Public universities and technical colleges are tendering jointly for a seven-axis robot arm with a two-finger hand. Students will work beside it without a fence and guide it by hand, pushing with up to 150 N near the tool. It must notice a touch anywhere along its length. It must hold its load when power fails, and still let someone free a trapped person. The colleges' technicians do their own repairs, so a failed joint must be exchangeable with hand tools from a small stock of spares.

The framework covers 1,500 arms a year. The controller cabinet is bought separately and feeds the arm through one cable. The benches have four M8 threads on a 90 × 170 mm rectangle, with a 6 mm dowel midway along each 90 mm side. Existing tools fit an ISO 9409-1-50-4-M6 flange. The arm is used indoors, in dry rooms.

The maker assembles machinery and has its own machine shop. Its suppliers cover sheet metal, plastics and rubber, forging, foundry work, extrusion, composites, gears, electronics and surface treatment.

| Target | Value |
|---|---|
| Payload, hand included | 3 kg |
| Reach, shoulder to flange | 855 mm |
| Flange speed, turning about the base at full reach | at least 2 m/s |
| Repeatability | ±0.1 mm |
| Contact to be detected at the flange | 25 N |
| Hand | parts up to 70 mm, grip at least 60 N |
| Arm and hand, lifted by one person | at most 25 kg |
| Base on the bench, without plugs | at most 260 × 220 mm |
| Supply | 48 V, 350 W steady |
| Protection | arm IP40, hand IP20 |
| Price without controller | €15,000 |

**Design reasoning**

**1. What the joints must carry**

The worst case is the arm stretched level. With 3 kg between the fingers, 0.95 m from the shoulder, the load asks 3 × 9.81 × 0.95 = 28 N m. I estimate 12.4 kg of arm beyond the shoulder, centred 0.39 m out, which adds 47 N m. That makes 75 N m, or about 80 if the links come out a tenth heavy. I rate the first four axes at 87 N m.

At the wrist the load's lever is at most 0.23 m: 6.7 N m, and about 9 with the wrist's own weight. The last three axes get 12 N m.

A flange speed of 2 m/s at 0.855 m is 134°/s. The large axes run at 150°/s and the small ones at 301°/s.

**2. An elbow that folds flat**

With an in-line elbow, two 110 mm columns meet long before the arm is folded. I set the elbow axis 82.5 mm off both columns. Folded, their centrelines lie 165 mm apart, which leaves 55 mm between them, and the axis turns to -176°.

The links measure 316 and 384 mm. With the offsets, the longest line is 326.6 + 392.8 + 138.5 = 858 mm from shoulder to flange.

**3. Two drives, used seven times**

Motors in the base with belts would lighten the arm, but seven belt paths through seven joints cannot be exchanged by a college technician. Each axis therefore gets a coaxial cartridge. Two sizes cover all seven, which serves the price and keeps the spares to two, apart from a keypad connector on A7's board.

±0.1 mm at 858 mm is 0.4 arc minutes. A good planetary gear has more backlash than that, so I use strain wave gears.

| | A1 to A4 | A5 to A7 |
|---|---|---|
| Motor | 70 × 18 mm, 1.25 N m | 50 × 8 mm, 0.25 N m |
| Gear | size 25, 120:1 | size 17, 80:1 |
| Output at 70% efficiency | 105 N m | 14 N m |
| Motor speed needed / available | 3,000 / 3,600 rpm | 4,013 / 6,000 rpm |
| Crossed roller bearing | 50 × 80 × 13 mm | 40 × 65 × 10 mm |

An 18-bit encoder on the output resolves 0.02 mm at full reach. In the large size, eight M6 screws hold the gear cup to its 7075 hub: 8 × 15 kN × 0.15 × 15 mm = 270 N m.

One large axis at full torque and speed takes 87 × 2.62 / 0.7 = 325 W at its motor's shaft. The controller must therefore plan the axes' speeds together.

**4. Feeling a touch past the gear**

Motor current is the cheap signal. But 30% gear loss at 87 N m of output is 87 / 0.7 - 87 = 37 N m, or 43 N at the flange, which hides the 25 N to be found. A force sensor at the wrist misses a touch on the elbow. So every output carries a steel torque ring with strain gauges, and that ring is the only path into the next link. The shells must not rub across a joint. They leave 0.7 mm at the parting. Draft would open this to 1.85 mm, so their ends are milled square.

**5. Holding still without power**

A disc brake on each motor holds without play, but its coil draws several watts whenever the arm works. I use a sprung 4 mm pin that drops into a four-toothed star and is held back on 1 W. The price is play: up to 90°/120 = 0.75° at the shoulder, or 11 mm at the flange, and the other axes add theirs.

If the pin drops at speed, the star slips between friction linings. At a friction of 0.3, the large one holds 2 × 0.3 × 120 N × 15.8 mm × 120 = 137 N m. At 0.5 it is 228 N m. Both exceed the arm's weight and stay below the cup joint's 270 N m. The radial screws of the link seats hold an estimated 200 N m by friction; beyond that they bear in shear.

A key through a small plug pulls the pins of A1 to A4. The wrist axes have no such opening and must be pushed through their clutches. Each must get one; the key's path past castings and harness has to be worked out.

**6. Cast links under plastic shells**

Milling hollow, bent links from solid wastes most of the block and cannot reach inside the necks. High-pressure die casting would wreck the sand cores that form them. At 1,500 a year, gravity die casting in A356-T6 pays for its moulds. Walls are mostly 3.8 to 5.5 mm. The slimmest shoulder neck is 34 × 80 mm, with a section modulus of about 5,700 mm³, so even 228 N m gives only 40 MPa, of a yield strength of about 180. The forearm's neck is slimmer, 33 × 38 mm and about 2,500 mm³, and 228 N m would give 91 MPa there. Its fatigue life, with the holes for the cover's pegs, must still be calculated.

PC-ABS shells, 2.4 mm thick, cover screws and cables and carry no arm load. Links 1 and 2 share one pair of shells. Links 3 and 4 share another set. This also serves the price.

**7. Cables through turning joints**

A harness, 4 mm thick and 3 mm at A7, runs through a tube in every hollow rotor shaft and lies in a loop or helix in each link. Grommets, bushes and clips keep it off the metal. The base board and a 12 ohm brake resistor sit on the floor plate. At 53 V the resistor takes 53²/12 = 234 W.

**8. The tool end**

The flange follows the ISO pattern. A milled fork on its side carries the hand-guiding grip and three switches.

In the hand, one back-drivable gear motor turns an 18-tooth pinion between two racks, so the fingers stay centred. The force is 1.1 N m / 7.2 mm / 2 = 76 N a finger before friction. Rack and fingertip lie 48 mm apart, which loads each guide with 3.7 N m of its 18.6. Each finger travels 40 mm.

Without current, only friction holds the part. The motor must get a spring-applied brake with a hand release for pinched fingers; its room and weight have to be worked out.

**Making**

- Base and six links: gravity die cast, tempered, seats bored. The links' cores leave through the drive seats.
- Shells, covers, lenses, caps and fingertips: injection moulded with draft. Where draft would open a joint's seam, the shell's end is moulded over length and milled square, which adds a cut.
- Drive housings, clamps, tubes, wrist ring, flange parts and hand adapter: 6061, turned. Output hubs: 7075, turned.
- Rotor shafts and torque rings: 42CrMo4, turned, then ground or milled.
- Lock stars, clutch washers and floor plate: laser-cut.
- Hand frame, jaws, fingers and grip bracket: 6061, milled.
- Racks and pinion: C45, with cut teeth.
- Key mat: silicone, pressed. Circuit boards: FR4, placed and reflowed.
- Bought: gears, motors, bearings, encoders, solenoids, guides, switches and connectors.

**Assembly and service**

1. Build and test each drive on the bench, with the gear mesh checked in the open.
2. Set A1 into the base, plug it in, then close the floor.
3. Add links and drives outward, threading the harness before each joint closes.
4. Fit the shells before the next link overhangs them. The elbow's neck and outer shells go on once both its links are in place.
5. Wire the tool flange on the bench, join it by one plug, and fit the grip.
6. Build the hand separately, screw it on and calibrate.

To change a joint, remove shells and radial screws and draw the threaded dowels. Cable contacts must be released from their plug housing, because the plug does not pass the tube.

**Check against the brief**

| Target | Verdict |
|---|---|
| 3 kg payload | Met for holding at the wrist, by calculation: about 9 of 12 N m. Not shown at the shoulder: 75 to 80 of 87 N m leaves as little as 8%, on estimated weights. The parts must be weighed, and the accelerations worked out from the 108 N m peak |
| 855 mm reach | Met: 858 mm |
| 2 m/s | Met: 150°/s gives 2.2 m/s |
| ±0.1 mm | To be tested |
| 25 N contact | Missed on the column, elsewhere to be tested. A touch close to the shoulder has little lever and is felt least; one on the column below it, aimed at A1's axis, is not felt at all. The column only turns on the spot there: does the buyer accept this gap, or want a pressure-sensitive skin? |
| 70 mm, 60 N | Opening met: 80 mm. Force 76 N before friction, to be tested |
| 25 kg | Met. The budget is 18.5 kg, but the pieces add up to an estimated 20.4 kg |
| 260 × 220 mm base | Met: 226 × 190 mm |
| 48 V, 350 W | Met only with planned speeds |
| IP40, IP20 | IP40 missed at the elbow. Elsewhere the milled shell ends leave 2 × 0.35 = 0.7 mm all round, where drafted ones would let a 1 mm probe in. The notch in the base's collar leaves 1.7 mm of the rim standing, since a notch through it would open a way under the shoulder's shell. But beside the elbow's neck, the neck shell passes the other link's drum at 0.7 + 30 × tan 1° = 1.2 mm, and the outer shell at 1 + 6 × tan 1° = 1.1 mm. The probe enters there, though it stops on closed metal. Both bores must come closer; how close, with the neck shell still sliding on over the drum, has to be worked out. IP20 to be tested: the hand has a 10 mm slot |
| €15,000 | Not costed. Served by two drive sizes, shared shells and cast links |
| Bench and tool interfaces | Met: four 9 mm holes, a dowel hole and a slot in the foot; four M6 threads on a 50 mm circle in the flange |
| 150 N push on the grip | Bracket met for a single push: 6 × 150 × 12 / (2.4 × 8²) = 70 MPa beside its switch hole and, with a notch factor of 2.1, 147 MPa at the hole's edge, of 6061-T6's 240 MPa yield strength. Not shown for repeated pushes, since the fatigue strength is about 95 MPa: the fork must get thicker there, or its life be proved by calculation. Plastic halves to be tested. Without power the shoulder may slip, since 150 × 0.86 + 75 = 204 N m |
| Exchange with hand tools | Possible by layout, time to be tested |
| Holding and release without power | Missed: the arm holds with play, but the hand may drop its part. A key frees A1 to A4 only |

Other weak spots: the harness's twisting life is untested, no safety rating has been validated, and the elbow's outer shell has steep mould shut-offs that will wear and flash. Its parting step leans only 0.7° from the pull, and must lean further before the mould is cut. The safety functions must be validated to ISO 13849-1. Work without a fence is not shown to be safe either: the force of a hit must be measured against ISO/TS 15066, and sets the speed allowed beside students.

To the buyer: the model that follows does not have the hand's brake, the wrist's key openings and the elbow's closer shells yet. The arm cannot be released to students before the first two and the safety validation are done, the force of a hit is measured, and the grip's fork and the forearm's neck are shown to last. The closer shells must follow before it is sold as IP40.

design.py (build123d, millimetres) builds the pieces and their assembly, and ends with product, the parts list, where each made piece names the folder of its shop programs. Part 1 of 5:

FILE: design.py
"""Seven-axis collaborative arm, 3 kg and 855 mm, with its two-finger hand."""

from bisect import bisect
from collections import defaultdict, namedtuple
from contextlib import contextmanager
from functools import cache
from itertools import accumulate
from math import acos, atan2, copysign, cos, degrees, dist, hypot, pi, radians, sin, sqrt, tan
from types import SimpleNamespace

from build123d import *


# ---- Axes
SHOULDER_HEIGHT = 333
UPPER_ARM = 316
ELBOW_OFFSET = 82.5
FOREARM = 384
WRIST_OFFSET = 88
FLANGE_FACE = 107
POSE = (-59.5, -38.5, -4, -113, 24, 132, 96)  # the controller's angles, A1 to A7
RANGES = ((-166, 166), (-105, 105), (-166, 166), (-176, -7), (-165, 165), (25, 265), (-175, 175))
FINGER_STROKE = 40
FINGER_OPEN = 23  # each finger, from the middle

# ---- Shells. In their own frames X runs along the drum, Y up the column, and Z is the pull.
ARM_R = 55
WRIST_R = 45
WALL = 2.4
GAP = 0.35  # from a shell's end to the middle of a running seam
DRAFT, END_DRAFT = 1.0, 0.6
SHUT_OFF = 4  # past a shell's open ends, the core of its mould runs out in a ramp that leans so far from the pull
GATE_RELIEF = (6, 0.6)  # width and depth of the relief in a half shell's seam, over the vestige of the other half's gate
COLUMN = 193.5  # from the shoulder axis to the seams of A1 and A3
ELBOW_COLUMN = UPPER_ARM - COLUMN  # from the elbow axis to the seams of A3 and A5
FOREARM_ROOT = FOREARM - ELBOW_COLUMN
HUB_SEAM = 12  # seam of A6, from the forearm's axis
TOOL_SEAM = 55  # seam of A7, from the wrist pitch axis
SEAM_SCREW = 20  # from a seam to the nearest shell screws
ARM_SCREW = ARM_R - 7.2
WRIST_SCREW = WRIST_R - 7.2
BOSS_D, BOSS_SINK_D, BOSS_WEB = 8.4, 6, 3.6
BOSS_HEAD, BOSS_NUT = 7, 12.5  # from the parting to the floors of the two sunken holes
BOSS_CLEAR, BOSS_PILOT = 3.3, 2.3
MARK_AT, MARK_R, MARK_DEPTH = 5, 2.6, 0.5  # arrows that show a joint's zero
WELL_DEPTH = 1.2  # wells over a casting or a gear end in the wall, and take no screw
EAR_T, EAR_W = 5, 7.6  # lugs of the castings, which the bosses clamp; in a link without that lug, they clamp a sleeve

Drum = namedtuple("Drum", "r knee taper pole dome edge")  # a cylinder to the knee, a cone, and a dome of that radius
Boss = namedtuple("Boss", "x y z web ear")  # web: the way to the nearest wall; ear: the links that have a lug here

SHOULDER_DRUM = Drum(ARM_R, 52, 6.5, 129, 60, 3)
# y, inner x, outer x, half width, fullness
SHOULDER_NECK = [(-200, -55, 55, 55, 2), (-138, -55, 55, 55, 2), (-100, -55, 59, 55, 2), (-70, -35, 71, 54, 1.9), (-40, -5, 88, 53, 1.8), (0, 8, 90, 49, 1.8)]
SHOULDER_SCOOP = ((-30, -104, 114), (10, -66, 168))  # floor and wall: a point and the way each faces
# section number, its inner end x, y, its outer end x, y
SHOULDER_SECTIONS = [(0, -55, -198, 55, -198), (4, -55, -162, 55, -168), (9, -55, -128, 55, -146), (13, -45, -112, 55, -128), (17, -22, -100, 56, -108), (21, 0, -86, 60, -86),
                     (25, 8, -69, 76, -63), (30, 6, -60, 106, -45), (38, 3, -57, 129, 0), (46, 0.5, -56, 105, 46), (52, -1.8, -55.5, 52, 55), (58, -4, -55, -4, 55)]
SHOULDER_BOSSES = [Boss(-ARM_SCREW, SEAM_SCREW - COLUMN, 0, 180, (2,)), Boss(ARM_SCREW, SEAM_SCREW - COLUMN, 0, 0, (2,)), Boss(-8, -101, 0, 125, (1, 2)),
                   Boss(53, -95, 0, -14, (1, 2)), Boss(SEAM_SCREW, ARM_SCREW, 0, 90, (1,)), Boss(74, 45, 0, 83, ()), Boss(121.5, 0, 0, 0, ())]
SHOULDER_GATES = {1: Pos(9.6, -66) * Rot(Z=161), -1: Pos(5.4, -76) * Rot(Z=152)}  # of each half, with X out of the skin, in the scoop behind the other link's drum

ELBOW_DRUM = Drum(ARM_R, 56, 11, 111, 66, 8)
ELBOW_TOP, ELBOW_KNEE, ELBOW_TAPER, ELBOW_EDGE = -35, -88, 6, 22  # the column's closed end
ELBOW_NECK = (-6, 54, 41, 2.4)
ELBOW_SECTIONS = [(0, -128, -27, -128, -138), (4, -102, -27, -94, -138), (9, -82, -26, -56, -134), (15, -71, -22, -36, -108), (20, -64, -17, -30, -80),
                  (24, -59, -10, -14, -64), (29, -55, 2, 14, -52), (33, -44, 31, 35, -40)]
ELBOW_CORNER = (51.4, -54.7)
ELBOW_STEP = [(-200, 36), (44, -49.5), (200, -159)]  # where the parting steps from the column's axis to the drum's
NECK_SHELL, NECK_SCREW = (24, -58, -9), (0.5, 62)  # its far x, lowest y and highest z; its screw's seat, and distance from the elbow axis
NECK_GATE_LAND = -57.8  # a flat on its corner, where the gate's vestige clears the column shell
ELBOW_BOSSES = [Boss(-ARM_SCREW, SEAM_SCREW - ELBOW_COLUMN, -ELBOW_OFFSET, 180, (4,)), Boss(ARM_SCREW, SEAM_SCREW - ELBOW_COLUMN, -ELBOW_OFFSET, 0, (4,)),
                Boss(SEAM_SCREW, ARM_SCREW, 0, 90, (3,)), Boss(84, -42.4, 0, -79, (3, 4)), Boss(101, 17, 0, 17, ())]
DRUM_WELLS, COLUMN_WELL = (SEAM_SCREW, 52), (45, -64, 26.5)  # along the drum; beside the column's axis, along it, and under it
CAP_RIM, CAP_EYE, CAP_BEAD_AT, CAP_BEAD = 59, 36, 66, 0.6
CAP_ROWS = [(58, 57.8, 73), (61, 57.6, 72), (65, 57.1, 66), (72, 56, 59), (82, 53.8, 54.5), (92, 50.3, 50.3), (99, 44.5, 44.5), (103, 38, 38)]  # along the drum, radius, lip
CAP_AT, CAP_SLOTS = Rot(X=-45) * Rot(Y=90), (-20, 0, 20)
CAP_NOTCH = (-45, 51.8, 79, 11)  # angle from the lip, radius, floor, width

HUB_DRUM = Drum(WRIST_R, 78, 11, 130, 85, 9)
FOREARM_NECK = [(-270, -55, 55, 55, 2), (-242, -55, 55, 55, 2), (-200, -55, 62, 52, 2), (-160, -36, 76, 41, 2), (-120, 24, 88, 26, 2), (-80, 60, 95, 16, 2)]
FOREARM_BLADE = [(-240, 20, 42, 10, 2.4), (-222, 22, 60, 18, 2.6), (-208, 26, 78, 23, 2.8), (-190, 36, 88, 25, 2.8), (-154, 52, 97, 26, 2.8),
                 (-104, 62, 107, 26, 2.8), (-55, 68, 118, 28, 2.8), (0, 72, 124, 33, 2.6)]
FOREARM_SCOOP = ((-50, -206, 119), (62, -100, 168))
FOREARM_SECTIONS = [(0, -55, -266, 55, -266), (5, -55, -220, 55, -240), (10, -42, -202, 62, -221), (16, -8, -183, 82, -204), (22, 30, -158, 92, -172), (27, 54, -127, 100, -135),
                    (32, 63, -90, 110, -92), (36, 66, -60, 118, -56), (40, 62, -50, 127, -24), (45, 57, -47, 129, 12), (51, 50, -46, 112, 38), (56, 34, -45, 66, 45), (61, 8, -45, 8, 45)]
COVER_EDGE = [(80, 70), (80, 20), (80, -20), (90, -48), (96, -76), (86, -138), (76, -183), (68, -211), (58, -250)]
PANEL_R, PANEL_HALF, PANEL_END, PANEL_DEPTH, PANEL_GROOVE = 27, 12, -188, 0.9, 1.8
NAME_PLATE = (-72, -166, 8, 6)  # a sunken field in the panel: its ends, half width and the slant of its ends
COVER_PEGS = [(-160, 90), (-70, 108)]  # y, and x of the casting's wall
PEG_D, PEG_L, PEG_HOLE = 4, 5, 7
FOREARM_BOSSES = [Boss(-ARM_SCREW, SEAM_SCREW - FOREARM_ROOT, 0, 180, ()), Boss(ARM_SCREW, SEAM_SCREW - FOREARM_ROOT, 0, 0, ()), Boss(59, -214, 0, None, (5,)), Boss(6, -185, 0, None, (5,)),
                  Boss(HUB_SEAM + 38, WRIST_SCREW, 0, 90, (5,)), Boss(HUB_SEAM + 38, -WRIST_SCREW, 0, -90, (5,))]
FOREARM_GATES = {1: Pos(62.3, -90) * Rot(Z=170), -1: Pos(60.5, -100) * Rot(Z=170)}  # of each half, on the blade's inner side

# Link 6, in its own frame: Z is A6, and A7 runs along -Y.
TOOL_R = 43
WRIST_BODY = [(-70, 45, 131, 43, 2), (-38, 45, 131, 43, 2), (-14, 43, 134, 45, 2), (34, 43, 134, 45, 2), (60, 42, 133, 41, 2.1), (92, 42, 131, 31, 2.3)]
WRIST_WEB = ((10, 52, 123), (48, -33, 228), 25, 11)  # upper edge, lower edge, thickness on the cap's side and on the forearm's
KEYPAD_AT, KEYPAD_TILT = (WRIST_OFFSET, 72), 11.3
WRIST_SECTIONS = [(0, 45, -59, 131, -59), (5, 40, -30, 131, -30), (14, 30, 14, 133, 14), (20, 30, 46, 133, 40), (29, 30, 77.5, 133, 57), (33, 38, 80.7, 138, 60.7), (35, 38, 81.9, 138, 61.9)]
WRIST_BOSSES = [Boss(48, 32, 0, None, (6,)), Boss(WRIST_OFFSET + WRIST_SCREW + 0.6, 44, 0, 0, ()),
                Boss(WRIST_OFFSET + 36.4, -32, 0, 0, ()), Boss(44, 61, 0, 123, (6,))]
RING_R, RING_SEAT, RING_SHOULDER = 48, 84, -1.5  # the ring sits on a milled spigot of the casting, against its shoulder
# height, back, front, half width, fullness, tilt
WRIST_CAP_ROWS = [(0, -48, 48, 48, 2, 0), (10, -47.4, 47.6, 47.4, 2, 0), (20, -46.2, 47, 46.2, 2, 0), (30, -43, 45.8, 43.3, 2.1, 1), (41, -34, 42, 36, 2.35, 5), (52, -23, 36, 26, 2.8, 9)]
WRIST_CAP_SCREW = (0, -38, 26.5)
KEYPAD = (39, 28, 2.3)  # half length, half width, fullness
KEY_PAD_R, KEY_RING_R, KEY_GAPS = 17, 20, (38, 135, 225, 322)
KEY_ARROWS = (12, 1.8)  # four raised arrows that the thumb feels on the round key: their circle and size
KEYPAD_POSTS = ((25, 38), (25, 225))  # radius, angle
KEYPAD_BOARD_Z = -5.2

# ---- Screws and fits
PITCH = {2: 0.4, 2.5: 0.45, 3: 0.5, 4: 0.7, 5: 0.8, 6: 1, 8: 1, 12: 1, 20: 1}  # from 8 up, the sockets' fine threads
CLEARANCE = {2: 2.4, 2.5: 2.9, 3: 3.4, 4: 4.5, 6: 6.6, 8: 9}
CAP_HEAD = {2: 3.8, 2.5: 4.5, 3: 5.5, 4: 7, 6: 10}
SUNK_HEAD = {2: 4.48, 2.5: 5.6, 3: 6.72, 4: 8.96}
BUTTON_HEAD = {2.5: 4.7, 3: 5.7, 6: 10.5}
NUTS = {2.5: (5, 2), 3: (5.5, 2.4)}  # across flats, height
SUNK = 0.1  # a countersunk head under a flat face
SUNK_ROUND = 0.3  # and under a round one
SLIP = 0.02  # off the diameter of a spigot
BOND = 0.06  # play of a glued seat
RETAINED = 0.025  # play of a ring that retaining compound holds
GRIP = 0.012  # interference of a pressed bearing ring
EDGE = 0.4  # lead-in chamfers
BOARD_T = 1.6

# ---- Drives. Z points to the output, and z = 0 lies 1 mm over the circular spline's seat
GEAR_SEAT, FLANGE_BACK, FLANGE_SCREWS = -1, -11, -6
SEAL_Z, SEAL_W = -6, 4
FRONT_BEARING_Z, BEARING_W = -13.5, 7
BEARING_SPRING, BEARING_LAND, END_FLOAT = 1, 0.9, 0.1  # a land round the rear bearing's spring stops the rotor
SHIM_T, SHIM_W, SHIM_PLAY = 0.5, 3.5, 0.2  # a shim ring carries that spring's load past the bearing's seal to its outer ring
PILOT_DEPTH = 2.5
CLAMP_GAP = 0.15  # under the clamp plates, so that they squeeze the narrowest bearing
BARREL_WALL = 2.5
WEB_FLOOR = GEAR_SEAT - 4  # of the channel that lightens a large motor housing
STANDOFF = 16
CLIP_LUG, CLIP_EYE = 4, 2
STAR_T, STAR_TOOTH, STAR_TEETH, STAR_SPRING = 2, 2, 4, 1.5
LINING_T, CLUTCH_T, CLUTCH_PLAY = 0.5, 0.8, 0.2  # a lining on each face of the star, between washers that two flats of the shaft drive
PIN_D, PIN_AXIS, ARMATURE, KEY_THREAD, KEY_HOLE = 4, 5.5, (6, 5.5), 2.5, 4.4  # the unlocking key screws into the pin's armature and pulls it
LOCK_L, LOCK_W, LOCK_H, LOCK_SCREWS, LOCK_STROKE = 13.5, 12, 2 * PIN_AXIS, (-0.5, 8.5), 2
MOTOR_RING, OUTPUT_RING, RING_HUB, SHAFT_END, RING_FACE = 38, 24, 9.5, 11.5, 14  # encoder rings; their hub, shoulder and face behind the lock housing
RING_WEB, RING_GRIP = 0.6, 0.04  # the output's ring is pressed on its tube, and a puller takes it off
AMPLIFIER, AMPLIFIER_SCREWS, AMPLIFIER_LIFT = (12, 44), 13, 2
BOARD_EYE = 14
GAUGE, GAUGE_PADS, GAUGE_LOOP = (4.5, 2.2, 0.3), 19, 5.6
GAUGED_SPOKES = (0, 180)  # grids at 45 degrees read the shear at the waist; on opposite spokes torque adds up and tilt cancels
LINK_SCREWS = (30, 90, 150, 210, 270, 330)
ODD_HOLES, DOWEL_LENGTHS, DOWEL_SUNK = (316, 104, 224), (10, 16), 0.4  # a dowel and two more screws, unevenly spaced, so that a link fits one way only
DOWEL_PLAY = 0.2  # in the link's hole: three times what two jigs can differ by
STANDOFFS, LOCK_HOUSING_SCREWS, MOTOR_LEADS = (60, 180, 300), (40, 160, 280), 120
ENCODER_TRACKS = (16.5, 10)


def drive_sizes(**sizes):
    d = SimpleNamespace(**sizes)
    d.gear_top = GEAR_SEAT + d.gear_w
    d.cup_end = d.gear_top + d.cup_l
    d.cross_z = round(d.cup_end + 3)
    d.cross_top = d.cross_z + d.cross[2]
    d.ring_z = d.cross_top + d.clamp_t - 0.5
    d.rim_z = d.ring_z + 1.5
    d.ring_top = d.rim_z + d.rim_w
    d.ring_floor = d.ring_top - 4.5
    d.rim_screws = d.ring_top - d.rim_w / 2
    d.stack_top = FRONT_BEARING_Z - 1.5 - d.end_turns
    d.stack_z = d.stack_top - d.stack
    d.shield_z = d.stack_z - d.end_turns - 1
    d.shim_z = d.shield_z - BEARING_W - SHIM_T
    d.shim_bore = d.journal[1] - 2 * SHIM_W
    d.bearing_spring = (d.journal[1] - 7.6, d.journal[1] - 2 * BEARING_LAND - 0.4)  # bore and outside
    d.back = d.shield_z - 9.5
    d.board_z = d.back - STANDOFF
    d.barrel_r = d.motor_d / 2 + BARREL_WALL
    d.lock_r = d.star_r + 0.3
    d.lock_z = d.back - PIN_AXIS
    d.star_top = d.lock_z + STAR_T / 2
    d.clutch_top = d.star_top + LINING_T + 2 * CLUTCH_T + STAR_SPRING
    d.clutch_d = 2 * (d.star_r - STAR_TOOTH) - 0.2
    d.flat = d.clip[0] / 2 - 0.1
    d.clip_z = d.star_top - STAR_T - LINING_T - CLUTCH_T - d.clip[1]  # the groove's loaded flank
    d.clip_groove = (d.clip[0] / 2, d.clip_z + d.clip[1] + 0.1, d.clip_z)
    d.chambers = [(d.shaft_chamber / 2, d.stack_z + 3, d.stack_top + 0.5)] if d.shaft_chamber else []  # lightens the shaft under the rotor: radius and flanks
    d.dowel = d.screw + 1
    d.pin_depth = d.screw + 1.5
    return d


LARGE = drive_sizes(
    name="Large", ratio=120, torque=87, peak=108, speed=150, screw=4,
    gear_d=85, gear_w=10, gear_circle=74, gear_screws=8, gear_screw_l=35, pitch_d=63.5, cup_l=21.8, cup_boss=(20, 40, 5), cup_circle=30, cup_screw=6, cup_screw_l=14,
    cross=(50, 80, 13), housing_d=96, waist_d=82, flange_d=94, clamp_t=3.5, clamp_circle=87, clamp_screw=3,
    ring_d=80, rim_w=10.5, ring_circle=40, ring_screw_l=20, window=(25.5, 32.5), spoke=3.5,
    motor_d=70, stack=18, end_turns=5, air_gap_d=51, rotor_bore=40, journal=(30, 42), seal_track=29, seal_d=38, shaft_bore=(17, 22), cam_circle=23, cam_screw=3, cam_screw_l=12,
    pins=4, pin_l=(10, 16), pin_angles=(75, 45), pin_circle=42, star_force=120, preload=150, hub_shoulder=4.5, lock_angle=90, lock_plug=(26, 40), odd_holes=(64, 196, 316),
    tube=(12, 15), tube_bearing=(24, 5), star_bore=28, star_r=19.6, clip=(26.6, 1.5, 3.2, 4.7, 4.2), board_d=62, standoff_r=26.5, lead_r=27,
    cup_room=1.5, gear_screw_seat=(3.3, 5.9), shaft_chamber=31, web_channel=(28.5, 10))
SMALL = drive_sizes(
    name="Small", ratio=80, torque=12, peak=36, speed=301, screw=3,
    gear_d=60, gear_w=6.5, gear_circle=54, gear_screws=6, gear_screw_l=30, pitch_d=43.2, cup_l=21.5, cup_boss=(13, 27, 4), cup_circle=20, cup_screw=4, cup_screw_l=10,
    cross=(40, 65, 10), housing_d=78, waist_d=62, flange_d=66, clamp_t=3, clamp_circle=70.6, clamp_screw=2.5,
    ring_d=60, rim_w=9, ring_circle=30, ring_screw_l=16, window=(19.5, 24.5), spoke=2.5,
    motor_d=50, stack=8, end_turns=4, air_gap_d=35, rotor_bore=26, journal=(20, 32), seal_track=19, seal_d=27, shaft_bore=(11.2, 13), cam_circle=15.2, cam_screw=2, cam_screw_l=8,
    pins=2, pin_l=(8, 12), pin_angles=(15, 60), pin_circle=30, star_force=40, preload=100, hub_shoulder=2.8, lock_angle=0, lock_plug=(23.5, 330), odd_holes=ODD_HOLES,
    tube=(8, 10), tube_bearing=(15, 4), star_bore=18, star_r=14.1, clip=(17, 1.2, 2.4, 3.9, 3.6), board_d=56, standoff_r=22.3, lead_r=22,
    cup_room=1.4, gear_screw_seat=(3.4, 6.4), shaft_chamber=None, web_channel=None)
SIZES = {"Large": LARGE, "Small": SMALL}
DRIVES = (LARGE, LARGE, LARGE, LARGE, SMALL, SMALL, SMALL)
CLOCKING = (0, 0, 0, 240, 0, 0, 0)  # of each drive in its seat

# ---- Cast links, in the frames of their shells
CAST_WALL, STOCK, CORE_PRINT = 3.8, 1.2, 22
NECK_WALLS = {1: 4.2, 2: 4.2, 3: 4.2, 4: 5.5, 5: CAST_WALL}
SLEEVE_CONES, SLEEVE_CONE_Y = {2: [(43, -2), (130, 45), (130, -2)], 4: [(62, -2), (83, 37), (130, 37), (130, -2)]}, -50  # they shorten a sleeve on the side away from its neck
SEAT_HOOP = [(37, 49.4), (46, 49.4), (46, 60.4), (37, 60.4)]
DRIVE_ROOM = 0.7  # round a drive that turns inside a link
SLEEVE_WALLS = {2: 2.7, 4: 2.7, 6: 3.4}  # as bored; the cast outside stays 1 clear of the shells
NECK_BLEND = 10
A5_SETBACK, A6_AT, A7_AT = 12, 30, 13
# Where each link holds the housing of the next drive, and where it sits on the torque ring of its own
HOUSING_AT = [Plane((0, 0, SHOULDER_HEIGHT - COLUMN), (-1, 0, 0), (0, 0, 1)), Plane((0, 0, 0), (0, -1, 0), (-1, 0, 0)), Plane((0, -COLUMN, 0), (1, 0, 0), (0, -1, 0)),
              Plane((0, 0, 0), (0, -1, -1), (-1, 0, 0)), Plane((0, A5_SETBACK - ELBOW_COLUMN, -ELBOW_OFFSET), (0.5, 0, sqrt(0.75)), (0, -1, 0)),
              Plane((A6_AT, 0, 0), (0, -1, 0), (-1, 0, 0)), Plane((WRIST_OFFSET, -A7_AT, 0), (-sqrt(0.75), 0, 0.5), (0, -1, 0))]
OUTPUT_AT = [None, Plane((0, -COLUMN, 0), (1, 0, 0), (0, 1, 0)), Plane((0, 0, 0), (0, -sqrt(0.75), 0.5), (1, 0, 0)), Plane((0, -ELBOW_COLUMN, -ELBOW_OFFSET), (1, 0, 0), (0, 1, 0)),
             Plane((0, 0, 0), (0, -1, -1), (1, 0, 0)), Plane((0, -FOREARM_ROOT - A5_SETBACK, 0), (1, 0, 0), (0, 1, 0)),
             Plane((0, 0, -A6_AT), (sqrt(0.75), -0.5, 0), (0, 0, 1)), Plane((0, 0, A7_AT - FLANGE_FACE), (1, 0, 0), (0, 0, 1))]
# Necks: oval sections from an inner point to an outer point, and their half width
SHOULDER_TUBE = [(-41, -133, 41, -133, 41), (-38, -120, 41.5, -124, 41), (-21, -110.5, 42, -115, 41), (1, -103, 44, -105, 41), (14, -86, 48, -91, 40), (23, -66, 63, -69, 37),
                 (27, -45, 77, -47, 35), (28, -14, 79, -14, 30)]
UPPER_ARM_TUBE = [SHOULDER_TUBE[0], (-38, -118, 41.5, -124, 41), (-24, -108.5, 42, -115, 41), (1, -103.5, 44, -105, 41), *SHOULDER_TUBE[4:]]  # fuller over A3's plugs
ELBOW_PLANE = Plane((0, 0, 0), (1, 0, 0), (0, -ELBOW_OFFSET, 68))  # the parting of links 3 and 4
LINK3_TUBE = [(-6, -88, 28, -88, 17), (3, -66, 45, -66, 27), (8, -48, 49, -48, 31), (14, -18, 50, -18, 32)]
LINK4_TUBE = [(-10, -90, 26, -90, 20), (2, -70, 46, -70, 30), (7, -52, 50, -52, 33), (9, -26, 50.5, -26, 35)]
FOREARM_TUBE = [(-31, -222, 31, -222, 31), (-24, -213, 34, -217, 30), (-2, -198, 46, -209, 26), (27, -177, 70, -195, 20), (50, -156, 87, -168, 19), (64, -126, 96, -132, 19),
                (70, -90, 104, -95, 20), (73, -55, 110, -58, 21), (73, -34, 110, -35, 21), (72, -12, 110, -12, 21)]
GATE_PADS = {2: (45, -140, 0), 5: (99.5, -122, 0)}  # the long links are fed in the middle
CABLE_WAY_D, CABLE_WAY_R, CABLE_WAY_X = 12, 51, {3: 52, 4: 66}
WRIST_WAY = (25, (27.8, 36), (46.8, 17))  # the harness leaves the wrist's cup at this angle, between these radii and heights
TROUGH_D = 8
WRIST_WEB_PLATE, WRIST_RIBS = (-13, 24, 5), (-9, 6, 20)

# ---- Base, in its own frame: X forward
BASE_FRONT, BASE_DRAFT, BASE_WALL = 18, 1.5, 4.5
BASE_ROWS = [(0, 76, -95, -154, 44), (83, 73.8, -90, -138, 41), (90, 66, -70, -105, 35)]  # height, half width, x of the rear corner, x of the back, its half width
ROOM_DROPS = (5, 2, BASE_WALL)  # from each row down to that of the room inside
FOOT_T, FOOT_HALF, FOOT_BACK = 11, 95, -104
FOOT_BOLTS = [(x, y) for x in (2, -88) for y in (-85, 85)]  # M8
FOOT_DOWELS, FOOT_DOWEL, FOOT_SLOT = (-43, 85), (6, 7), 10  # a 6 H7 hole and a slot in the sole, for the table's two dowels
NECK_R, COLLAR_SEAT = 52.2, (102, 4, 12)  # diameter, length that centres the collar, length turned
COLLAR_RIBS, COLLAR_FOAM = (60, 120, 240, 300), (114, 124, 6)  # it stands on the ribs, and a foam strip between these heights holds it
BASE_SHOULDER = [(70, 85), (58, 98), (52, 109)]
BASE_VAULT = [(62.5, 85), (53.5, 95), (48, 106)]  # the shoulder is cored out to an even wall
SOLE_EDGE = 0.3  # chamfer round the faced sole
NOSE_ROWS = [(-5, 76, 72.5), (40, 75, 65.5), (78, 74, 58), (86, 73, 56.8), (93, 62, 56.5), (100, 54, 56.2), (112, 48, 56)]  # height, half width, radius of the nose
NOSE_SECTIONS = [(0, -70, -3, 70, -3), (9, -70, 72, 70, 72), (25, -70, 110, 70, 110)]
NOSE_TOP = 105.8
NOSE_SCREWS = [(y, z) for y in (-61, 61) for z in (8, 81)]
NOSE_SCREW_HEAD = 25
LIGHT_Z, LIGHT_Y, LIGHT_SCREWS, LAMP_Z = (12, 86), (69.5, 76.5), (64, (29, 69)), 49
LAMP, LAMP_TAIL = (2.5, 66, 1.4), 0.3  # a strip of LEDs in the hollow of each lens
COLLAR_R, COLLAR_Z, COLLAR_TONGUE, BADGE = 60, (106, 139.7), (85, 19, 35), (111, 19.5)
SOCKET_FACE = 74.3
SOCKETS = [(20, -70, -1, 51), (12, -36, -1, 31), (12, -70, 1, 34)]  # thread, x, side, height
PLUGS = {"Supply plug": (20, 12.5, 46), "Stop plug": (12, 7.5, 42), "Bridging plug": (12, 7.5, 14), "Hand plug": (8, 5.5, 42)}  # thread, radius, length
FLOOR_Z, FLOOR_T = 3, 1.5
FLOOR_SCREWS = [(x, y) for x in (-10, -88) for y in (-66.5, 66.5)]
BASE_BOARD, BASE_BOARD_X, BASE_BOARD_SCREWS, LOW_STANDOFF = (90, 100), -75, [(x, y) for x in (-41, 41) for y in (-46, 46)], 6
RESISTOR, RESISTOR_X, RESISTOR_FOOT, RESISTOR_TAGS = (16, 50, 16), 5, (29, 2), 35
THERMAL_FUSE, FUSE_CLIP = (8, 20, 5), (12, 0.4, 9)  # on the resistor's back; its spring clip's length, thickness and legs
RESISTOR_SCREWS = [(side * 10.7, side * 19.85) for side in (-1, 1)]

# ---- Link 7 and the hand, in the hand's frame: z = 0 is the flange's face, and the fingers run along Y
TOOL_TOP, TOOL_SPLIT, TOOL_SHOULDER = TOOL_SEAM + GAP - FLANGE_FACE, -31, -9
TOOL_BODY_D, TOOL_LIP, TOOL_SCREWS = 80, 1.5, (36, (30, 150, 210, 330))
ISO_RIM, ISO_RECESS, ISO_CIRCLE, ISO_DOWEL = 63, 31.5, 50, 6  # ISO 9409-1-50-4-M6
TOOL_SOCKET_Z, TOOL_FLOOR = -23, -14
TOOL_PINS, TOOL_PIN, TOOL_PIN_DEPTH = (5, 175), (3, 12), 5  # they carry the torque, and fit one way only
FLANGE_BOARD_D, FLANGE_BOARD_SCREWS = 56, (23, (135, 315))
GRIP_Z, GRIP_TIP, GRIP_SEAM = -24, 89, 0.2
GRIP_ROWS = {1: [(0, 0, 0), (10, 0.6, 0), (13, 1.8, 0), (14, 4, 0)], -1: [(0, 0, 0), (9, 0.6, 11), (12, 1.8, 12), (13, 4, 12)]}  # from the seam: depth, inset, tilt
GRIP_HALF = (35, 27)  # at the root and at the tip
GRIP_SCREWS, GRIP_FLOOR = [(-17, 78), (17, 78)], 2.4
BRACKET, BRACKET_SCREWS = (21, 59, 83, 9), 6.5  # half width, end of the root, end of the arms, thickness
SIDE_BUTTON, TOP_BUTTON = (66, 28, 12, 3.5), (53, 22, 7, 6)  # y, length, width, height
BUTTON_DISH, BUTTON_DIMPLES = (100, 0.6), (-4.5, -1.5, 1.5, 4.5)  # radius and depth on the side buttons; along the top button
SWITCH_H, SWITCH_TOP, SWITCH_STROKE = 7.5, 4, 1
ENABLING_BODY, ENABLING_BUSH, ENABLING_TOP, ENABLING_STROKE, BRACKET_ARM = (16, 9, 9), 6, 2.5, 2.4, 8  # off, on at half stroke, off when clenched
STEM_BEAD = [(1.25, -1.2), (1.55, -0.9), (1.55, -0.5), (1.25, 0), (0, 0)]  # the tip of a switch's stem, which its cap snaps over
TOOL_FLAT = TOOL_R - 2.5  # flats for the grip's bracket and the tool socket
# The hand
ADAPTER_T, ADAPTER_SPIGOT = 8, 4
CASE_OUTLINE = [(-101.5, 66), (101.5, 66), (98, 24), (90, -4), (42, -4), (34, ADAPTER_T + 0.2), (-34, ADAPTER_T + 0.2), (-42, -4), (-90, -4), (-98, 24)]
CASE_ROWS = [(-1, 0), (15, 0.5), (17.8, 1.6), (19.4, 6)]  # x, inset
CASE_ROOM, CASE_FILLET = [(-2, 2.2), (14.6, 2.7), (17.1, 4.6)], 1.5  # the inside corners between wall and floor are rounded
CASE_FACET = (83, 30, 9, 3.5)  # each side falls away to its ends from a crease: y, z, slant and slope
CASE_SCREWS = [(-93, 58), (93, 58), (-84, 4.3), (84, 4.3)]
STRIP, FINGER_SLOT = (144, 13, 18.5), (138, 23, 10)  # the recess's length and width, and the slot in its floor
STRIP_SCREWS, CASE_SCREW_HEAD = (21, 29.5), 18.2
LEAD_Y, LEAD_Z = -96, 20.9
# Inside the hand
FRAME_L, FRAME_HALF, FRAME_Z, FRAME_T, FRAME_CHEEK = 179, 17.1, 33, 4, 26
FRAME_WAIST, FRAME_WALL, FRAME_RELIEF, FRAME_LIP, FRAME_CORNER = 11.5, 2.5, 12.7, 43, 5.5
FRAME_SCREWS = [(x, y) for x in (-14.3, 14.3) for y in (-10.5, 10.5)]
RAIL_LEDGE, GUIDE_L, GUIDE_PLAY, GUIDE_STRIP = 0.6, 16, 0.05, 0.5  # the rails lie in one groove, and a lined post backs each rack at the pinion
RAIL, RAIL_Y, RAIL_SCREWS, RAIL_SINK = (9, 6.5, 79), 47, (-30, -10, 10, 30), 3.5
RAIL_PLAY = 0.2  # both rails are pushed against the groove's -X flank as they are screwed down, and its other flank stands this far off
CARRIAGE, CARRIAGE_Y, CARRIAGE_SCREWS = (20, 10, 39.9), 27, [(x, y) for x in (-7.5, 7.5) for y in (-8, 8)]
FRAME_STOP = CARRIAGE_Y + CARRIAGE[2] / 2 + FINGER_STROKE
MODULE, PINION_TEETH, BACKLASH = 0.8, 18, 0.06
PINION_BORE, PINION_HUB, PINION_SCREW_Z, PINION_FLAT = 5, 12, 43, 45
JAW_Z = FRAME_Z + FRAME_T + CARRIAGE[1]
JAW_T, JAW_POST, JAW_SINK, JAW_LIP, JAW_RELIEF = 5.4, (19, 26, 81), 2, 2, (-5.8, 0.3)  # the lip lies against the carriage; the other rack passes over the relief
RACK_Z, RACK_T, RACK_BACK, RACK_Y = JAW_Z + JAW_T, 5, 13.6, (-46, 44)
RACK_SCREWS, RACK_DOWELS, RACK_DOWEL = [(10.6, 24), (10.6, 30)], [(10.6, 13), (10.6, 41)], (2.5, 10)
GUIDE_X = RACK_BACK + GUIDE_PLAY + GUIDE_STRIP
FINGER = [(12, 66, 0), (19, 66, 0), (19, 84, 6), (12, 96, 6), (12, 111, 2.5), (6, 111, 0), (6, 92, 6), (12, 80, 6)]  # y, z, radius
FINGER_W, FINGER_SCREWS, TIP, TIP_Z = 19, (69.5, 76.8), (18, 18, 6), 103
TIP_PEGS, TIP_FLOOR = (-6, 6), 1.6
GEAR_MOTOR_SCREWS = (-11.5, 11.5)
HAND_BOARD, HAND_BOARD_Y, HAND_BOARD_SCREWS = (27, 54), -57, [(-8, -23), (8, 23)]

# ---- Leads and their connectors
HARNESS_D, TOOL_HARNESS_D, MOTOR_LEAD_D, LEAD_D = 4, 3, 2.6, 1.2
LEAD_HOLE, HAND_LEAD_HOLE = 4, 6.4
BEND = 3.3  # radius, in diameters
CONNECTORS = {"Bus": (12, 10, 9, True), "Sensor": (6, 7, 4, True), "Motor": (4.5, 8, 8, False), "Lead": (3.5, 6, 5.5, False)}  # mated length, width, height, side entry
Plug = namedtuple("Plug", "kind x y turn under", defaults=(0, False))  # on its board; a side entry faces along turn
A4_LOOP = [(42, 110, -84), *((36, angle, -83 - angle / 35) for angle in range(30, -241, -45)), (46, -310, -75)]  # round the drive's board: radius, angle, height
Clip = namedtuple("Clip", "leg along away way_out")  # on which straight of the harness and how far along it, the way from the wall, and the moves that take it out of the casting
CLIPS = {1: [Clip(8, 10, (0.5, -0.86, -0.15), [(0, -60, 0)])], 2: [Clip(14, 16, (-0.77, 0.63, 0.05), [(-25, -35, 0), (0, -110, 0)])],
         5: [Clip(9, 9, (0.69, -0.12, -0.71), [(0, 70, 0), (60, 0, 0)])]}
CABLE_CLIP, CLIP_HOLE = (6.5, 5, 5.6), 4  # height of the harness over its foot, width, and length of its shank
CLIP_HEAD = (2, 0.35, 1.6)  # the split arrowhead that snaps out behind the wall: length, barb and slit
HOOD = (6.4, 2.5)  # of a bus plug: it clamps the harness's braid, so that no twist or pull reaches the crimps
AMPLIFIER_PLUG = Plug("Sensor", 0, -12, 90)
BASE_PLUGS = {"in": Plug("Bus", -33, -32, -90), "out": Plug("Bus", 36, -30), "stop": Plug("Lead", -40, 8), "enable": Plug("Lead", -40, 18),
              "left lamp": Plug("Lead", 22, 45, 90), "right lamp": Plug("Lead", 31, 45, 90), "resistor": Plug("Motor", 40, -12)}
FLANGE_PLUGS = {"in": Plug("Bus", 16, -6, 90), "tool": Plug("Sensor", -1, 5, 90), "enabling": Plug("Sensor", -4.5, -12, -90), "buttons": Plug("Sensor", 4.5, -12, -90)}
KEYPAD_PLUG = Plug("Sensor", 8, 0, 180, True)
HAND_PLUGS = {"in": Plug("Bus", 0, 14, 90), "motor": Plug("Lead", 0, -22, 90), "encoder": Plug("Lead", 8, -22, 90)}


# ---- Sculpted skins: drums, columns and necks that run into each other, lofted through sections


def blend(a, b, size):
    """Distance to two bodies that are joined by a fillet."""
    return min(a, b) - max(size - abs(a - b), 0) ** 2 / size / 4


def trim(a, b, size):
    """Distance to what two bodies have in common, with its edge rounded."""
    return -blend(-a, -b, size)


def along(rows, t):
    """The row at t, on a curve through the given rows that never overshoots them."""
    t = min(max(t, rows[0][0]), rows[-1][0])
    k = min(bisect(rows, (t, 1e9)), len(rows) - 1)
    before, a, b, after = rows[max(k - 2, 0)], rows[k - 1], rows[k], rows[min(k + 1, len(rows) - 1)]
    step = b[0] - a[0]
    s, row = (t - a[0]) / step, []
    for i in range(1, len(a)):
        rate = (b[i] - a[i]) / step
        left = rate if before is a else (a[i] - before[i]) / (a[0] - before[0])
        right = rate if after is b else (after[i] - b[i]) / (after[0] - b[0])
        start = 2 * rate * left / (rate + left) if rate * left > 0 else 0
        end = 2 * rate * right / (rate + right) if rate * right > 0 else 0
        row.append(a[i] + step * s * (rate * s * (3 - 2 * s) + (1 - s) * ((1 - s) * start - s * end)))
    return row


def to_oval(x, z, x0, x1, half, n):
    """Distance to an oval from x0 to x1; n is 2 for an ellipse and more for a fuller one."""
    a = (x1 - x0) / 2
    u, v = abs(x - x0 - a) / a + 1e-9, abs(z) / half + 1e-9
    k = (u**n + v**n) ** (1 / n)
    return (k - 1) / hypot((u / k) ** (n - 1) / a, (v / k) ** (n - 1) / half)


def to_slope(x, y, x0, y0, facing):
    return (x - x0) * cos(radians(facing)) + (y - y0) * sin(radians(facing))


def to_drum(x, rho, drum):
    side = trim(rho - drum.r, to_slope(rho, x, drum.r, drum.knee, drum.taper), 2)
    rise = x - drum.pole + drum.dome
    return trim(side, hypot(max(rise, 0), rho) - drum.dome + min(rise, 0), drum.edge)


def to_scoop(x, y, scoop, size):
    return blend(to_slope(x, y, *scoop[0]), to_slope(x, y, *scoop[1]), size)


def ramp(t):
    t = min(max(t, 0), 1)
    return t * t * (3 - 2 * t)


def shoulder_form(x, y, z):
    """Links 1 and 2: a column that leans out into a domed drum, scooped for the other link's drum."""
    column = trim(max(to_oval(x, z, *along(SHOULDER_NECK, y)), y), to_scoop(x - z * z / 500, y, SHOULDER_SCOOP, 24), 14)
    return blend(column, to_drum(x, hypot(y, z), SHOULDER_DRUM), 6 + 16 * ramp(x / 90) * ramp(-y / 60))


def elbow_body(x, y, z):
    rho = hypot(x, z + ELBOW_OFFSET)
    side = trim(rho - ARM_R, to_slope(rho, y, ARM_R, ELBOW_KNEE, ELBOW_TAPER), 2)
    column = trim(side, y - ELBOW_TOP + rho**2 / 900, ELBOW_EDGE)
    neck = to_oval(x, (z - y) / sqrt(2), *ELBOW_NECK) + max(-(y + z) / sqrt(2) - 62, 0) ** 2 / 110
    flare = trim(hypot(y, z) - ARM_R + 1.5, abs(x - 24) - 41, 12)
    return blend(blend(column, neck, 14), flare, 11)


def elbow_form(x, y, z):
    """Links 3 and 4: a closed column and the slanting neck that flares into the drum. Where the parting steps, the skin runs straight along the pull."""
    return elbow_body(x, y, z) - elbow_body(*ELBOW_CORNER, min(max(z, -ELBOW_OFFSET), -8)) * ramp(1 - dist((x, y), ELBOW_CORNER) / 30) * ramp(-z / 8)


def forearm_form(x, y, z):
    """Link 5: a scooped round root, a blade on one side and the hub of the wrist."""
    root = trim(to_oval(x, z, *along(FOREARM_NECK, y)), to_scoop(x - z * z / 400, y, FOREARM_SCOOP, 30), 10)
    blade = to_oval(x, z, *along(FOREARM_BLADE, y))
    arm = max(blend(root + max(y + 80, 0), blade, 7), y)
    return blend(arm, to_drum(x, hypot(y, z), HUB_DRUM), 3 + 13 * ramp(-y / 50))


def wrist_form(x, y, z):
    """Link 6: the drum of A7 with its sloping top, and the web that ties it to the drum of A6."""
    upper, lower, front, back = WRIST_WEB
    web = trim(trim(to_slope(x, y, *upper) + z * z / 70, to_slope(x, y, *lower) + z * z / 70, 10), abs(x - 48) - 34 + z * z / 70, 10)
    web = trim(web, max(z - front, -z - back), 7)
    body = blend(to_oval(x, z, *along(WRIST_BODY, y)), web, 10)
    return trim(body, to_slope(x, y, *KEYPAD_AT, 90 - KEYPAD_TILT), 5)


def nose_form(x, y, z):
    """The base's front: a round nose that runs out into two wings. Y is up, Z forward."""
    half, nose = along(NOSE_ROWS, y)
    wings = trim(to_slope(abs(x), z, 60, 31, 75), to_slope(abs(x), z, half, BASE_FRONT, 2), 7)
    return trim(blend(hypot(x, z) - nose, wings, 2 + 12 * ramp((100 - y) / 25)), -z - 24, 10)


def skin_section(form, a, b, up, wall, count=48):
    """The skin's outline, or that of the room behind its wall, in the plane through a and b."""
    inside = [p for k in range(21) if form(*(p := [u + (v - u) * k / 20 for u, v in zip(a, b)])) < -wall]
    middle = inside[len(inside) // 2]
    across = [(q - p) / dist(a, b) for p, q in zip(a, b)]

    def outside(x, y, z):
        d = form(x, y, z)
        if -2 * wall < d < 0:
            d /= max(hypot(form(x + 0.2, y, z) - d, form(x, y + 0.2, z) - d, form(x, y, z + copysign(0.2, z)) - d) / 0.2, 0.6)
        return d + wall

    def edge_point(angle):
        def at(r):
            return [m + r * (cos(angle) * u + sin(angle) * v) for m, u, v in zip(middle, across, up)]

        near, far, d_near = 0, 0, -1
        while (d_far := outside(*at(far))) < 0:
            near, d_near, far = far, d_far, far + max(-0.7 * d_far, 2)
        for _ in range(4):
            r = near + (far - near) * d_near / (d_near - d_far)
            if (d := outside(*at(r))) < 0:
                near, d_near = r, d
            else:
                far, d_far = r, d
        return at(r)

    angles = [2 * pi * k / count for k in range(count + 1)]
    for _ in range(2):
        points = [edge_point(angle) for angle in angles]
        run = list(zip([0, *accumulate(map(dist, points, points[1:]))], angles))
        angles = [along(run, run[-1][0] * k / count)[0] for k in range(count + 1)]
    return [Vector(*edge_point(angle)) for angle in angles[:-1]]


def closed_curve(points):
    return Wire([Edge.make_spline([Vector(*p) for p in points], periodic=True, parameters=list(range(len(points) + 1)))])


@cache
def skin_sections(link, wall):
    form, rows, plane = {"shoulder": (shoulder_form, SHOULDER_SECTIONS, Plane.XY), "elbow": (elbow_form, ELBOW_SECTIONS, Plane.YZ),
                         "forearm": (forearm_form, FOREARM_SECTIONS, Plane.XY), "wrist": (wrist_form, WRIST_SECTIONS[:-2] if wall else WRIST_SECTIONS, Plane.XY),
                         "nose": (nose_form, NOSE_SECTIONS, Plane.XY)}[link]
    ends = [along(rows, k) for k in range(rows[-1][0] + 1)]
    return [skin_section(form, *(tuple(plane.from_local_coords(tuple(p))) for p in (e[:2], e[2:])), tuple(plane.z_dir), wall) for e in ends]


@cache
def skin(link, side, wall=0):
    """A link's outer body, or with wall the room in it. The loft closes on the far side: side is 1 or -1 for the halves, 0 or 2 for the outer or inner edge."""
    wires, n = [], 2 if link == "elbow" else 5
    for points in skin_sections(link, wall):
        k = len(points) * ((side + 2) % 4) // 4
        p = points[k:] + points[:k]
        curve = Edge.make_spline(p[n : 1 - n], [(p[n + 1] - p[n - 1]) / 2, (p[1 - n] - p[-1 - n]) / 2], parameters=list(range(len(p) + 1 - 2 * n)), scale=False)
        wires.append(Wire([curve, Edge.make_line(p[-n], p[0]), Edge.make_line(p[0], p[n])]))
    return Solid.make_loft(wires)


def oval(x0, x1, half, n, count=32):
    """An oval face from x0 to x1; n is 2 for an ellipse and more for a fuller one."""
    a, points = (x1 - x0) / 2, []
    for k in range(count):
        c, s = cos(2 * pi * k / count), sin(2 * pi * k / count)
        size = (abs(c) ** n + abs(s) ** n) ** (-1 / n)
        points.append((x0 + a - a * c * size, -half * s * size, 0))
    return Face(closed_curve(points))


# ---- Plain features

BASED = (Align.CENTER, Align.CENTER, Align.MIN)
Moulding = namedtuple("Moulding", "outer room far cuts")  # the full shape, its hollow, what lies beyond the parting, and its ends and openings


def polar(r, angle, z=0):
    return (r * cos(radians(angle)), r * sin(radians(angle)), z)


def spread(count, first=0):
    return [first + 360 * k / count for k in range(count)]


def broken(corners):
    """The corners of an outline; a third number is the chamfer at that corner."""
    points = []
    for k, (x, y, *size) in enumerate(corners):
        ends = (corners[k - 1][:2], corners[(k + 1) % len(corners)][:2])
        points += [(x + (u - x) * size[0] / dist((x, y), (u, v)), y + (v - y) * size[0] / dist((x, y), (u, v))) for u, v in ends] if size else [(x, y)]
    return points


def outline(corners, plane=Plane.XY):
    return plane * Face(Wire.make_polygon(broken(corners)))


def half_section(corners):
    """The half section (radius, height) of a round piece."""
    return outline(corners, Plane.XZ)


def round_body(corners):
    return Solid.revolve(half_section(corners), 360, Axis.Z)


def ring_section(bore, outside, z0, z1, edge=0):
    size = (edge,) if edge else ()
    return [(bore / 2, z0, *size), (outside / 2, z0, *size), (outside / 2, z1, *size), (bore / 2, z1, *size)]


def rod(d, start, way, length, draft=0):
    """A cylinder, or with draft a cone that widens along its way."""
    plane = Plane(Vector(start), z_dir=way)
    return Solid.make_cone(d / 2, d / 2 + length * tan(radians(draft)), length, plane) if draft else Solid.make_cylinder(d / 2, length, plane)


def block(x0, x1, y0, y1, z0, z1):
    return Solid.make_box(abs(x1 - x0), abs(y1 - y0), abs(z1 - z0), Plane((min(x0, x1), min(y0, y1), min(z0, z1))))


def prism(face, z0, z1):
    return Solid.extrude(Pos(Z=z0) * face, (0, 0, z1 - z0))


def lofted(faces, ruled=False):
    return Solid.make_loft([face.outer_wire() for face in faces], ruled)


def rounded_face(corners, r):
    face = outline(corners)
    return face.fillet_2d(r, face.vertices())


def pad_face(length, width, r):
    return rounded_face([(-length / 2, -width / 2), (length / 2, -width / 2), (length / 2, width / 2), (-length / 2, width / 2)], r)


def less(shape, *others):
    return Compound(shape.cut(*others).solids())


def joined(shape, *others):
    return Compound(shape.fuse(*others).solids())


def beyond(side, z=0):
    return block(-400, 400, -400, 400, z, z - 400 * side)


def moulded(form):
    with BuildPart() as piece:
        add(form.outer)
        for hollow in (form.far, form.room, form.cuts)[: 2 + bool(form.cuts)]:
            add(hollow, mode=Mode.SUBTRACT)
    return piece.part


def screw_pocket(d, floor, head_d, top, start=-2):
    """What a stepped core pin leaves: the shank's hole up to the floor, and the well of the head."""
    lean = tan(radians(END_DRAFT))
    taper = (floor - start) / 2 * lean
    return round_body([(0, start), (d / 2 - taper, start), (d / 2 + taper, floor), (head_d / 2, floor), (head_d / 2 + (top - floor) * lean, top), (0, top)])


def shell_bosses(bosses, side, heads, within):
    """The screw bosses of one half shell, most of them tied to the wall by a web, and their sunken holes."""
    posts, holes = [], []
    for boss in bosses:
        at = Pos(boss.x, boss.y, boss.z) * Rot(Z=boss.web or 0)
        foot = EAR_T / 2 if boss.ear else -1
        posts.append(at * rod(BOSS_D, (0, 0, side * foot), (0, 0, side), within, DRAFT))
        if boss.web is not None:
            web = [Pos(8, 0, side * (foot + rise)) * Face.make_rect(10, BOSS_WEB + 2 * rise * tan(radians(DRAFT))) for rise in (0.5, within - 1)]
            posts[-1] = joined(posts[-1], at * lofted(web, True))
        d, floor = (BOSS_CLEAR, BOSS_HEAD) if heads else (BOSS_PILOT, BOSS_NUT)
        holes.append(at * Rot(X=90 - 90 * side) * screw_pocket(d, floor, BOSS_SINK_D, floor + within))
    return posts, holes


# ---- Holes and screws. A place has its origin at the hole's mouth, and its Z points out of the metal.

Holes = namedtuple("Holes", "places d depth tap thread sink recess ream", defaults=(0, 0, 0, None, False))


def tapped(places, m, thread, through=False):
    return Holes(places, round(m - PITCH[m], 2), thread + (2.5 if through else 2) * PITCH[m], m, thread + through * 2.1 * PITCH[m])


def cleared(places, m, depth, sunk=0, recess=None):
    """Clearance holes; sunk: a countersunk head lies this far down; recess: a counterbore's diameter and depth."""
    return Holes(places, CLEARANCE[m], depth + 0.5, sink=sunk and SUNK_HEAD[m] + 2 * sunk, recess=recess)

def reamed(places, d, depth):
    return Holes(places, d, depth, ream=True)


def circle_of(r, angles, z, up=1):
    return [Pos(polar(r, a, z)) * Rot(X=90 - 90 * up) for a in angles]


def radial(r, angles, z):
    return [Rot(Z=a) * Pos(r, 0, z) * Rot(Y=90) for a in angles]


def drilled(*groups):
    """What the drills, taps and countersinks take out."""
    solids = []
    for h in groups:
        r = (h.tap or h.d) / 2
        corners = [(0, -h.depth - 0.3 * h.d), (h.d / 2, -h.depth), *([(h.d / 2, -h.thread), (r, -h.thread)] if h.tap else [])]
        if h.sink and h.recess:
            corners += [(r, r - h.sink / 2), (h.recess[0] / 2, (h.recess[0] - h.sink) / 2), (h.recess[0] / 2, 6)]
        elif h.sink:
            corners += [(r, r - h.sink / 2), (h.sink / 2, 0), (h.sink / 2, 0.3)]
        elif h.recess:
            corners += [(r, -h.recess[1]), (h.recess[0] / 2, -h.recess[1]), (h.recess[0] / 2, 0.3)]
        else:
            corners += [(r, 0.3)]
        solids += [place * Rot(Z=115 if h.sink and h.recess else 25) * round_body([*corners, (0, corners[-1][1])]) for place in h.places]
    return solids


def turned(corners, *holes):
    with BuildPart() as piece:
        revolve(half_section(corners))
        if holes:
            add(drilled(*holes), mode=Mode.SUBTRACT)
    return piece.part


# ---- Shells and caps


def drive_place(link):
    return HOUSING_AT[link].location * Rot(Z=CLOCKING[link])


def key_place(link, r):
    """On the line of a large drive's lock pin, where the unlocking key goes in"""
    return drive_place(link) * radial(r, [LARGE.lock_angle], LARGE.lock_z)[0]


def key_port(link):
    """The middle of the key's hole in the shell, with Z along the pull."""
    middle = key_place(link, ARM_R - WALL / 2).position
    return Pos(middle) * Rot(X=180 * (middle.Z < 0))


def key_hole(link):
    return key_port(link) * rod(KEY_HOLE - 0.1, (0, 0, -5), (0, 0, 1), 12, END_DRAFT)


def zero_mark(x, y, z, toward):
    """A small sunken arrow that points at a seam."""
    return Pos(x, y, z) * Rot(Z=toward) * lofted([Pos(Z=copysign(1, z) * rise) * outline([polar(MARK_R + rise / 4, a)[:2] for a in spread(3)]) for rise in (-MARK_DEPTH, 1)], True)


def blind_well(x, y, z, facing):
    """A screw's well with a floor inside the wall. facing: the skin's normal there."""
    side, normal = copysign(1, facing[2]), Vector(facing).normalized()
    return less(rod(BOSS_SINK_D, (x, y, z - 12 * side), (0, 0, side), 26, END_DRAFT), Plane(Vector(x, y, z) - normal * WELL_DEPTH, z_dir=normal).location * beyond(1))


def column_end(y, z=0):
    """What lies past a shell's end at a running seam. The end is moulded over length and then milled square, like that of a drum."""
    return Pos(0, y + GAP, z) * block(-80, 200, 0, -70, -80, 80)


def drum_end(x):
    return Pos(x + GAP) * block(0, -50, -66, 80, -80, 80)


def gate_relief(gate, side, start=-2 * WALL, end=WALL):
    width, depth = GATE_RELIEF
    section = outline([(end * (width / 2 + depth - z), side * z) for end, z in ((-1, -1), (-1, depth), (1, depth), (1, -1))], Plane.YZ.offset(start))
    return gate * Solid.extrude(section, (end - start, 0, 0))


def core_ramps(y, x, r, side):
    """The ramps of a mould's core past the column's end and past that of a drum of radius r."""
    return [Pos(0, y + GAP, side * ARM_R) * Rot(X=-side * SHUT_OFF) * block(-80, 200, 0, -70, -130, 130), Pos(x + GAP, 0, side * r) * Rot(Y=side * SHUT_OFF) * block(0, -50, -66, 80, -130, 130)]


@cache
def shoulder_moulding(side):
    posts, holes = shell_bosses(SHOULDER_BOSSES, side, side < 0, 50)
    ends = [column_end(-COLUMN), drum_end(0)]
    details = [key_hole(1), key_hole(2)] if side > 0 else [zero_mark(0, MARK_AT - COLUMN, -ARM_R, -90), zero_mark(MARK_AT, 0, -ARM_R, 180)]
    return Moulding(skin("shoulder", side), less(skin("shoulder", side, WALL), *posts), [beyond(side), gate_relief(SHOULDER_GATES[-side], side)], ends + holes + details)


@cache
def make_shoulder_front_shell():
    return moulded(shoulder_moulding(-1))


@cache
def make_shoulder_back_shell():
    return moulded(shoulder_moulding(1))


def elbow_drum_r(x):
    return ELBOW_DRUM.r - (x - ELBOW_DRUM.knee) * tan(radians(ELBOW_DRUM.taper))


def elbow_drum(wall=0, groove=0):
    """The domed drum of the elbow about X, with the groove that its cap clips into."""
    d = ELBOW_DRUM
    with BuildSketch() as section:
        with Locations((d.pole - d.dome, 0)):
            Circle(d.dome - wall)
            Rectangle(200, 2 * d.dome, align=(Align.MAX, Align.CENTER))
        Polygon((-24, 0), (130, 0), (130, elbow_drum_r(130) - wall), (d.knee, d.r - wall), (-24, d.r - wall), align=None, mode=Mode.INTERSECT)
        fillet([v for v in section.vertices() if v.X > 0 and v.Y > 1], d.edge + WALL - wall)
        if groove:
            Polygon(*[(CAP_BEAD_AT + dx, elbow_drum_r(CAP_BEAD_AT) - wall + dr) for dx, dr in ((-2, 1), (-1, -groove), (1, -groove), (2, 1))], align=None, mode=Mode.SUBTRACT)
    return Rot(X=40) * Solid.revolve(section.face(), 360, Axis.X)


@cache
def elbow_half(side):
    posts, holes = shell_bosses(ELBOW_BOSSES, side, side < 0, 36)
    lean = ELBOW_OFFSET / 2 * tan(radians(0.7))
    step = lofted([Pos(0, shift, z) * outline([*ELBOW_STEP, (200, 200 * side), (-200, 200 * side)]) for shift, z in ((-lean, -ELBOW_OFFSET), (lean, 0))], True)
    rib = rod(7.8, (*ELBOW_CORNER, -ELBOW_OFFSET / 2 - 44 * side), (0, 0, side), 130, 0.6)
    room = less(joined(less(skin("elbow", 1 + side, WALL), rib), elbow_drum(WALL)), *posts)
    return Moulding(joined(skin("elbow", 1 + side), elbow_drum(0, CAP_BEAD + 0.3)), room, [joined(step, beyond(side, -ELBOW_OFFSET * (side > 0))), other_drum(GAP)],
                    [column_end(-ELBOW_COLUMN, -ELBOW_OFFSET), *holes])


def other_drum(x, play=1):
    """The room in which the other link's drum turns."""
    return rod(2 * (ARM_R + play), (x, 0, 0), (-1, 0, 0), 120, DRAFT)


def elbow_neck_side(under):
    x, y, z = NECK_SHELL
    lean = (ARM_R + x) * tan(radians(0.7))
    return lofted([Pos(at) * outline([(y + d - under / 50, d - under - ELBOW_OFFSET), (100, d - under - ELBOW_OFFSET), (100, z), (y + d + lean, z)], Plane.YZ) for at, d in ((-2 * ARM_R - x, -lean), (x, lean))], True)


def elbow_drum_moulding():
    half = elbow_half(1)
    z = sqrt(ARM_R**2 - ARM_SCREW**2)
    return half._replace(far=[beyond(1)], cuts=[other_drum(GAP), *half.cuts, *(blind_well(x, -ARM_SCREW, z, (0, -ARM_SCREW, z)) for x in DRUM_WELLS)])


def elbow_outer_moulding():
    half, (x, y, z) = elbow_half(-1), COLUMN_WELL
    wells = [blind_well(side * x, y, -ELBOW_OFFSET - z, (side * x, hypot(x, z) * tan(radians(ELBOW_TAPER)), -z)) for side in (-1, 1)]
    return half._replace(cuts=[*half.cuts, key_hole(3), *wells])


def elbow_column_moulding():
    half = elbow_half(1)
    edges = [rod(0.9, (*ELBOW_CORNER, -ELBOW_OFFSET - 1), (0, 0, 1), 90, END_DRAFT), rod(2 * (ARM_R - WALL) + 0.6, (-5, 0, 0), (1, 0, 0), 60)]
    return half._replace(far=[half.far[0], elbow_neck_side(5)], cuts=[*half.cuts[:3], joined(beyond(-1), other_drum(GAP), *edges)])


@cache
def elbow_neck_moulding():
    half, (x, r) = elbow_half(1), NECK_SCREW
    seat = ELBOW_PLANE.location * Pos(x, -r) * Rot(Y=-90)
    rest = less(block(-300, 300, -300, 300, -300, 300), less(elbow_neck_side(0), block(-200, 200, -200, NECK_GATE_LAND, -200, 200)))
    return Moulding(half.outer, less(half.room, seat * rod(BOSS_D, (0, 0, 0), (0, 0, 1), 40, DRAFT)), [rest, half.far[0]], [other_drum(NECK_SHELL[0], 0.7), seat * screw_pocket(BOSS_CLEAR, 2, BOSS_SINK_D, 40)])


@cache
def make_elbow_neck_shell():
    return moulded(elbow_neck_moulding())


@cache
def make_elbow_drum_shell():
    return moulded(elbow_drum_moulding())


@cache
def make_elbow_column_shell():
    return moulded(elbow_column_moulding())


@cache
def make_elbow_outer_shell():
    return moulded(elbow_outer_moulding())


@cache
def elbow_cap_moulding():
    """About Z, with its lip toward +X."""
    def lipped(r, lip, angle):
        return r + (lip - r) * max(cos(radians(angle)), 0) ** 4

    def body(rows):
        return Solid.make_loft([closed_curve([polar(lipped(r, lip, a), a, z) for a in spread(36, 180)]) for z, r, lip in rows])

    room = joined(Rot(Y=-90) * elbow_drum(-0.1, CAP_BEAD + 0.1), body([(z - 1, r - 8, lip - 4) for z, r, lip in CAP_ROWS[:4]] + [(82, 44, 48)]))
    slots = [Rot(Z=a) * Pos(lipped(*CAP_ROWS[0][1:], a) - 6.5) * Rot(Z=0.7 * a) * lofted([Pos(Z=z) * pad_face(w, 13 + w, w / 2 - 0.3) for z, w in ((CAP_RIM - 1, 4.4), (CAP_RIM + 22, 5.4))], True) for a in CAP_SLOTS]
    angle, r, floor, width = CAP_NOTCH
    notch = Rot(Z=angle) * lofted([Pos(r + 5, 0, floor + rise) * pad_face(10 + rise / 4, width + rise / 4, 2) for rise in (0, 18)], True)
    key = CAP_AT.inverse() * key_place(3, ARM_R - 5) * rod(KEY_HOLE, (0, 0, 0), (0, 0, 1), 25)  # the unlocking key passes under the lip
    return Moulding(body(CAP_ROWS), room, [beyond(1, CAP_RIM), Pos(Z=-0.3) * key], [rod(2 * CAP_EYE - 4, (0, 0, 90), (0, 0, 1), 30, 10), *slots, notch])


@cache
def make_elbow_cap():
    return moulded(elbow_cap_moulding())
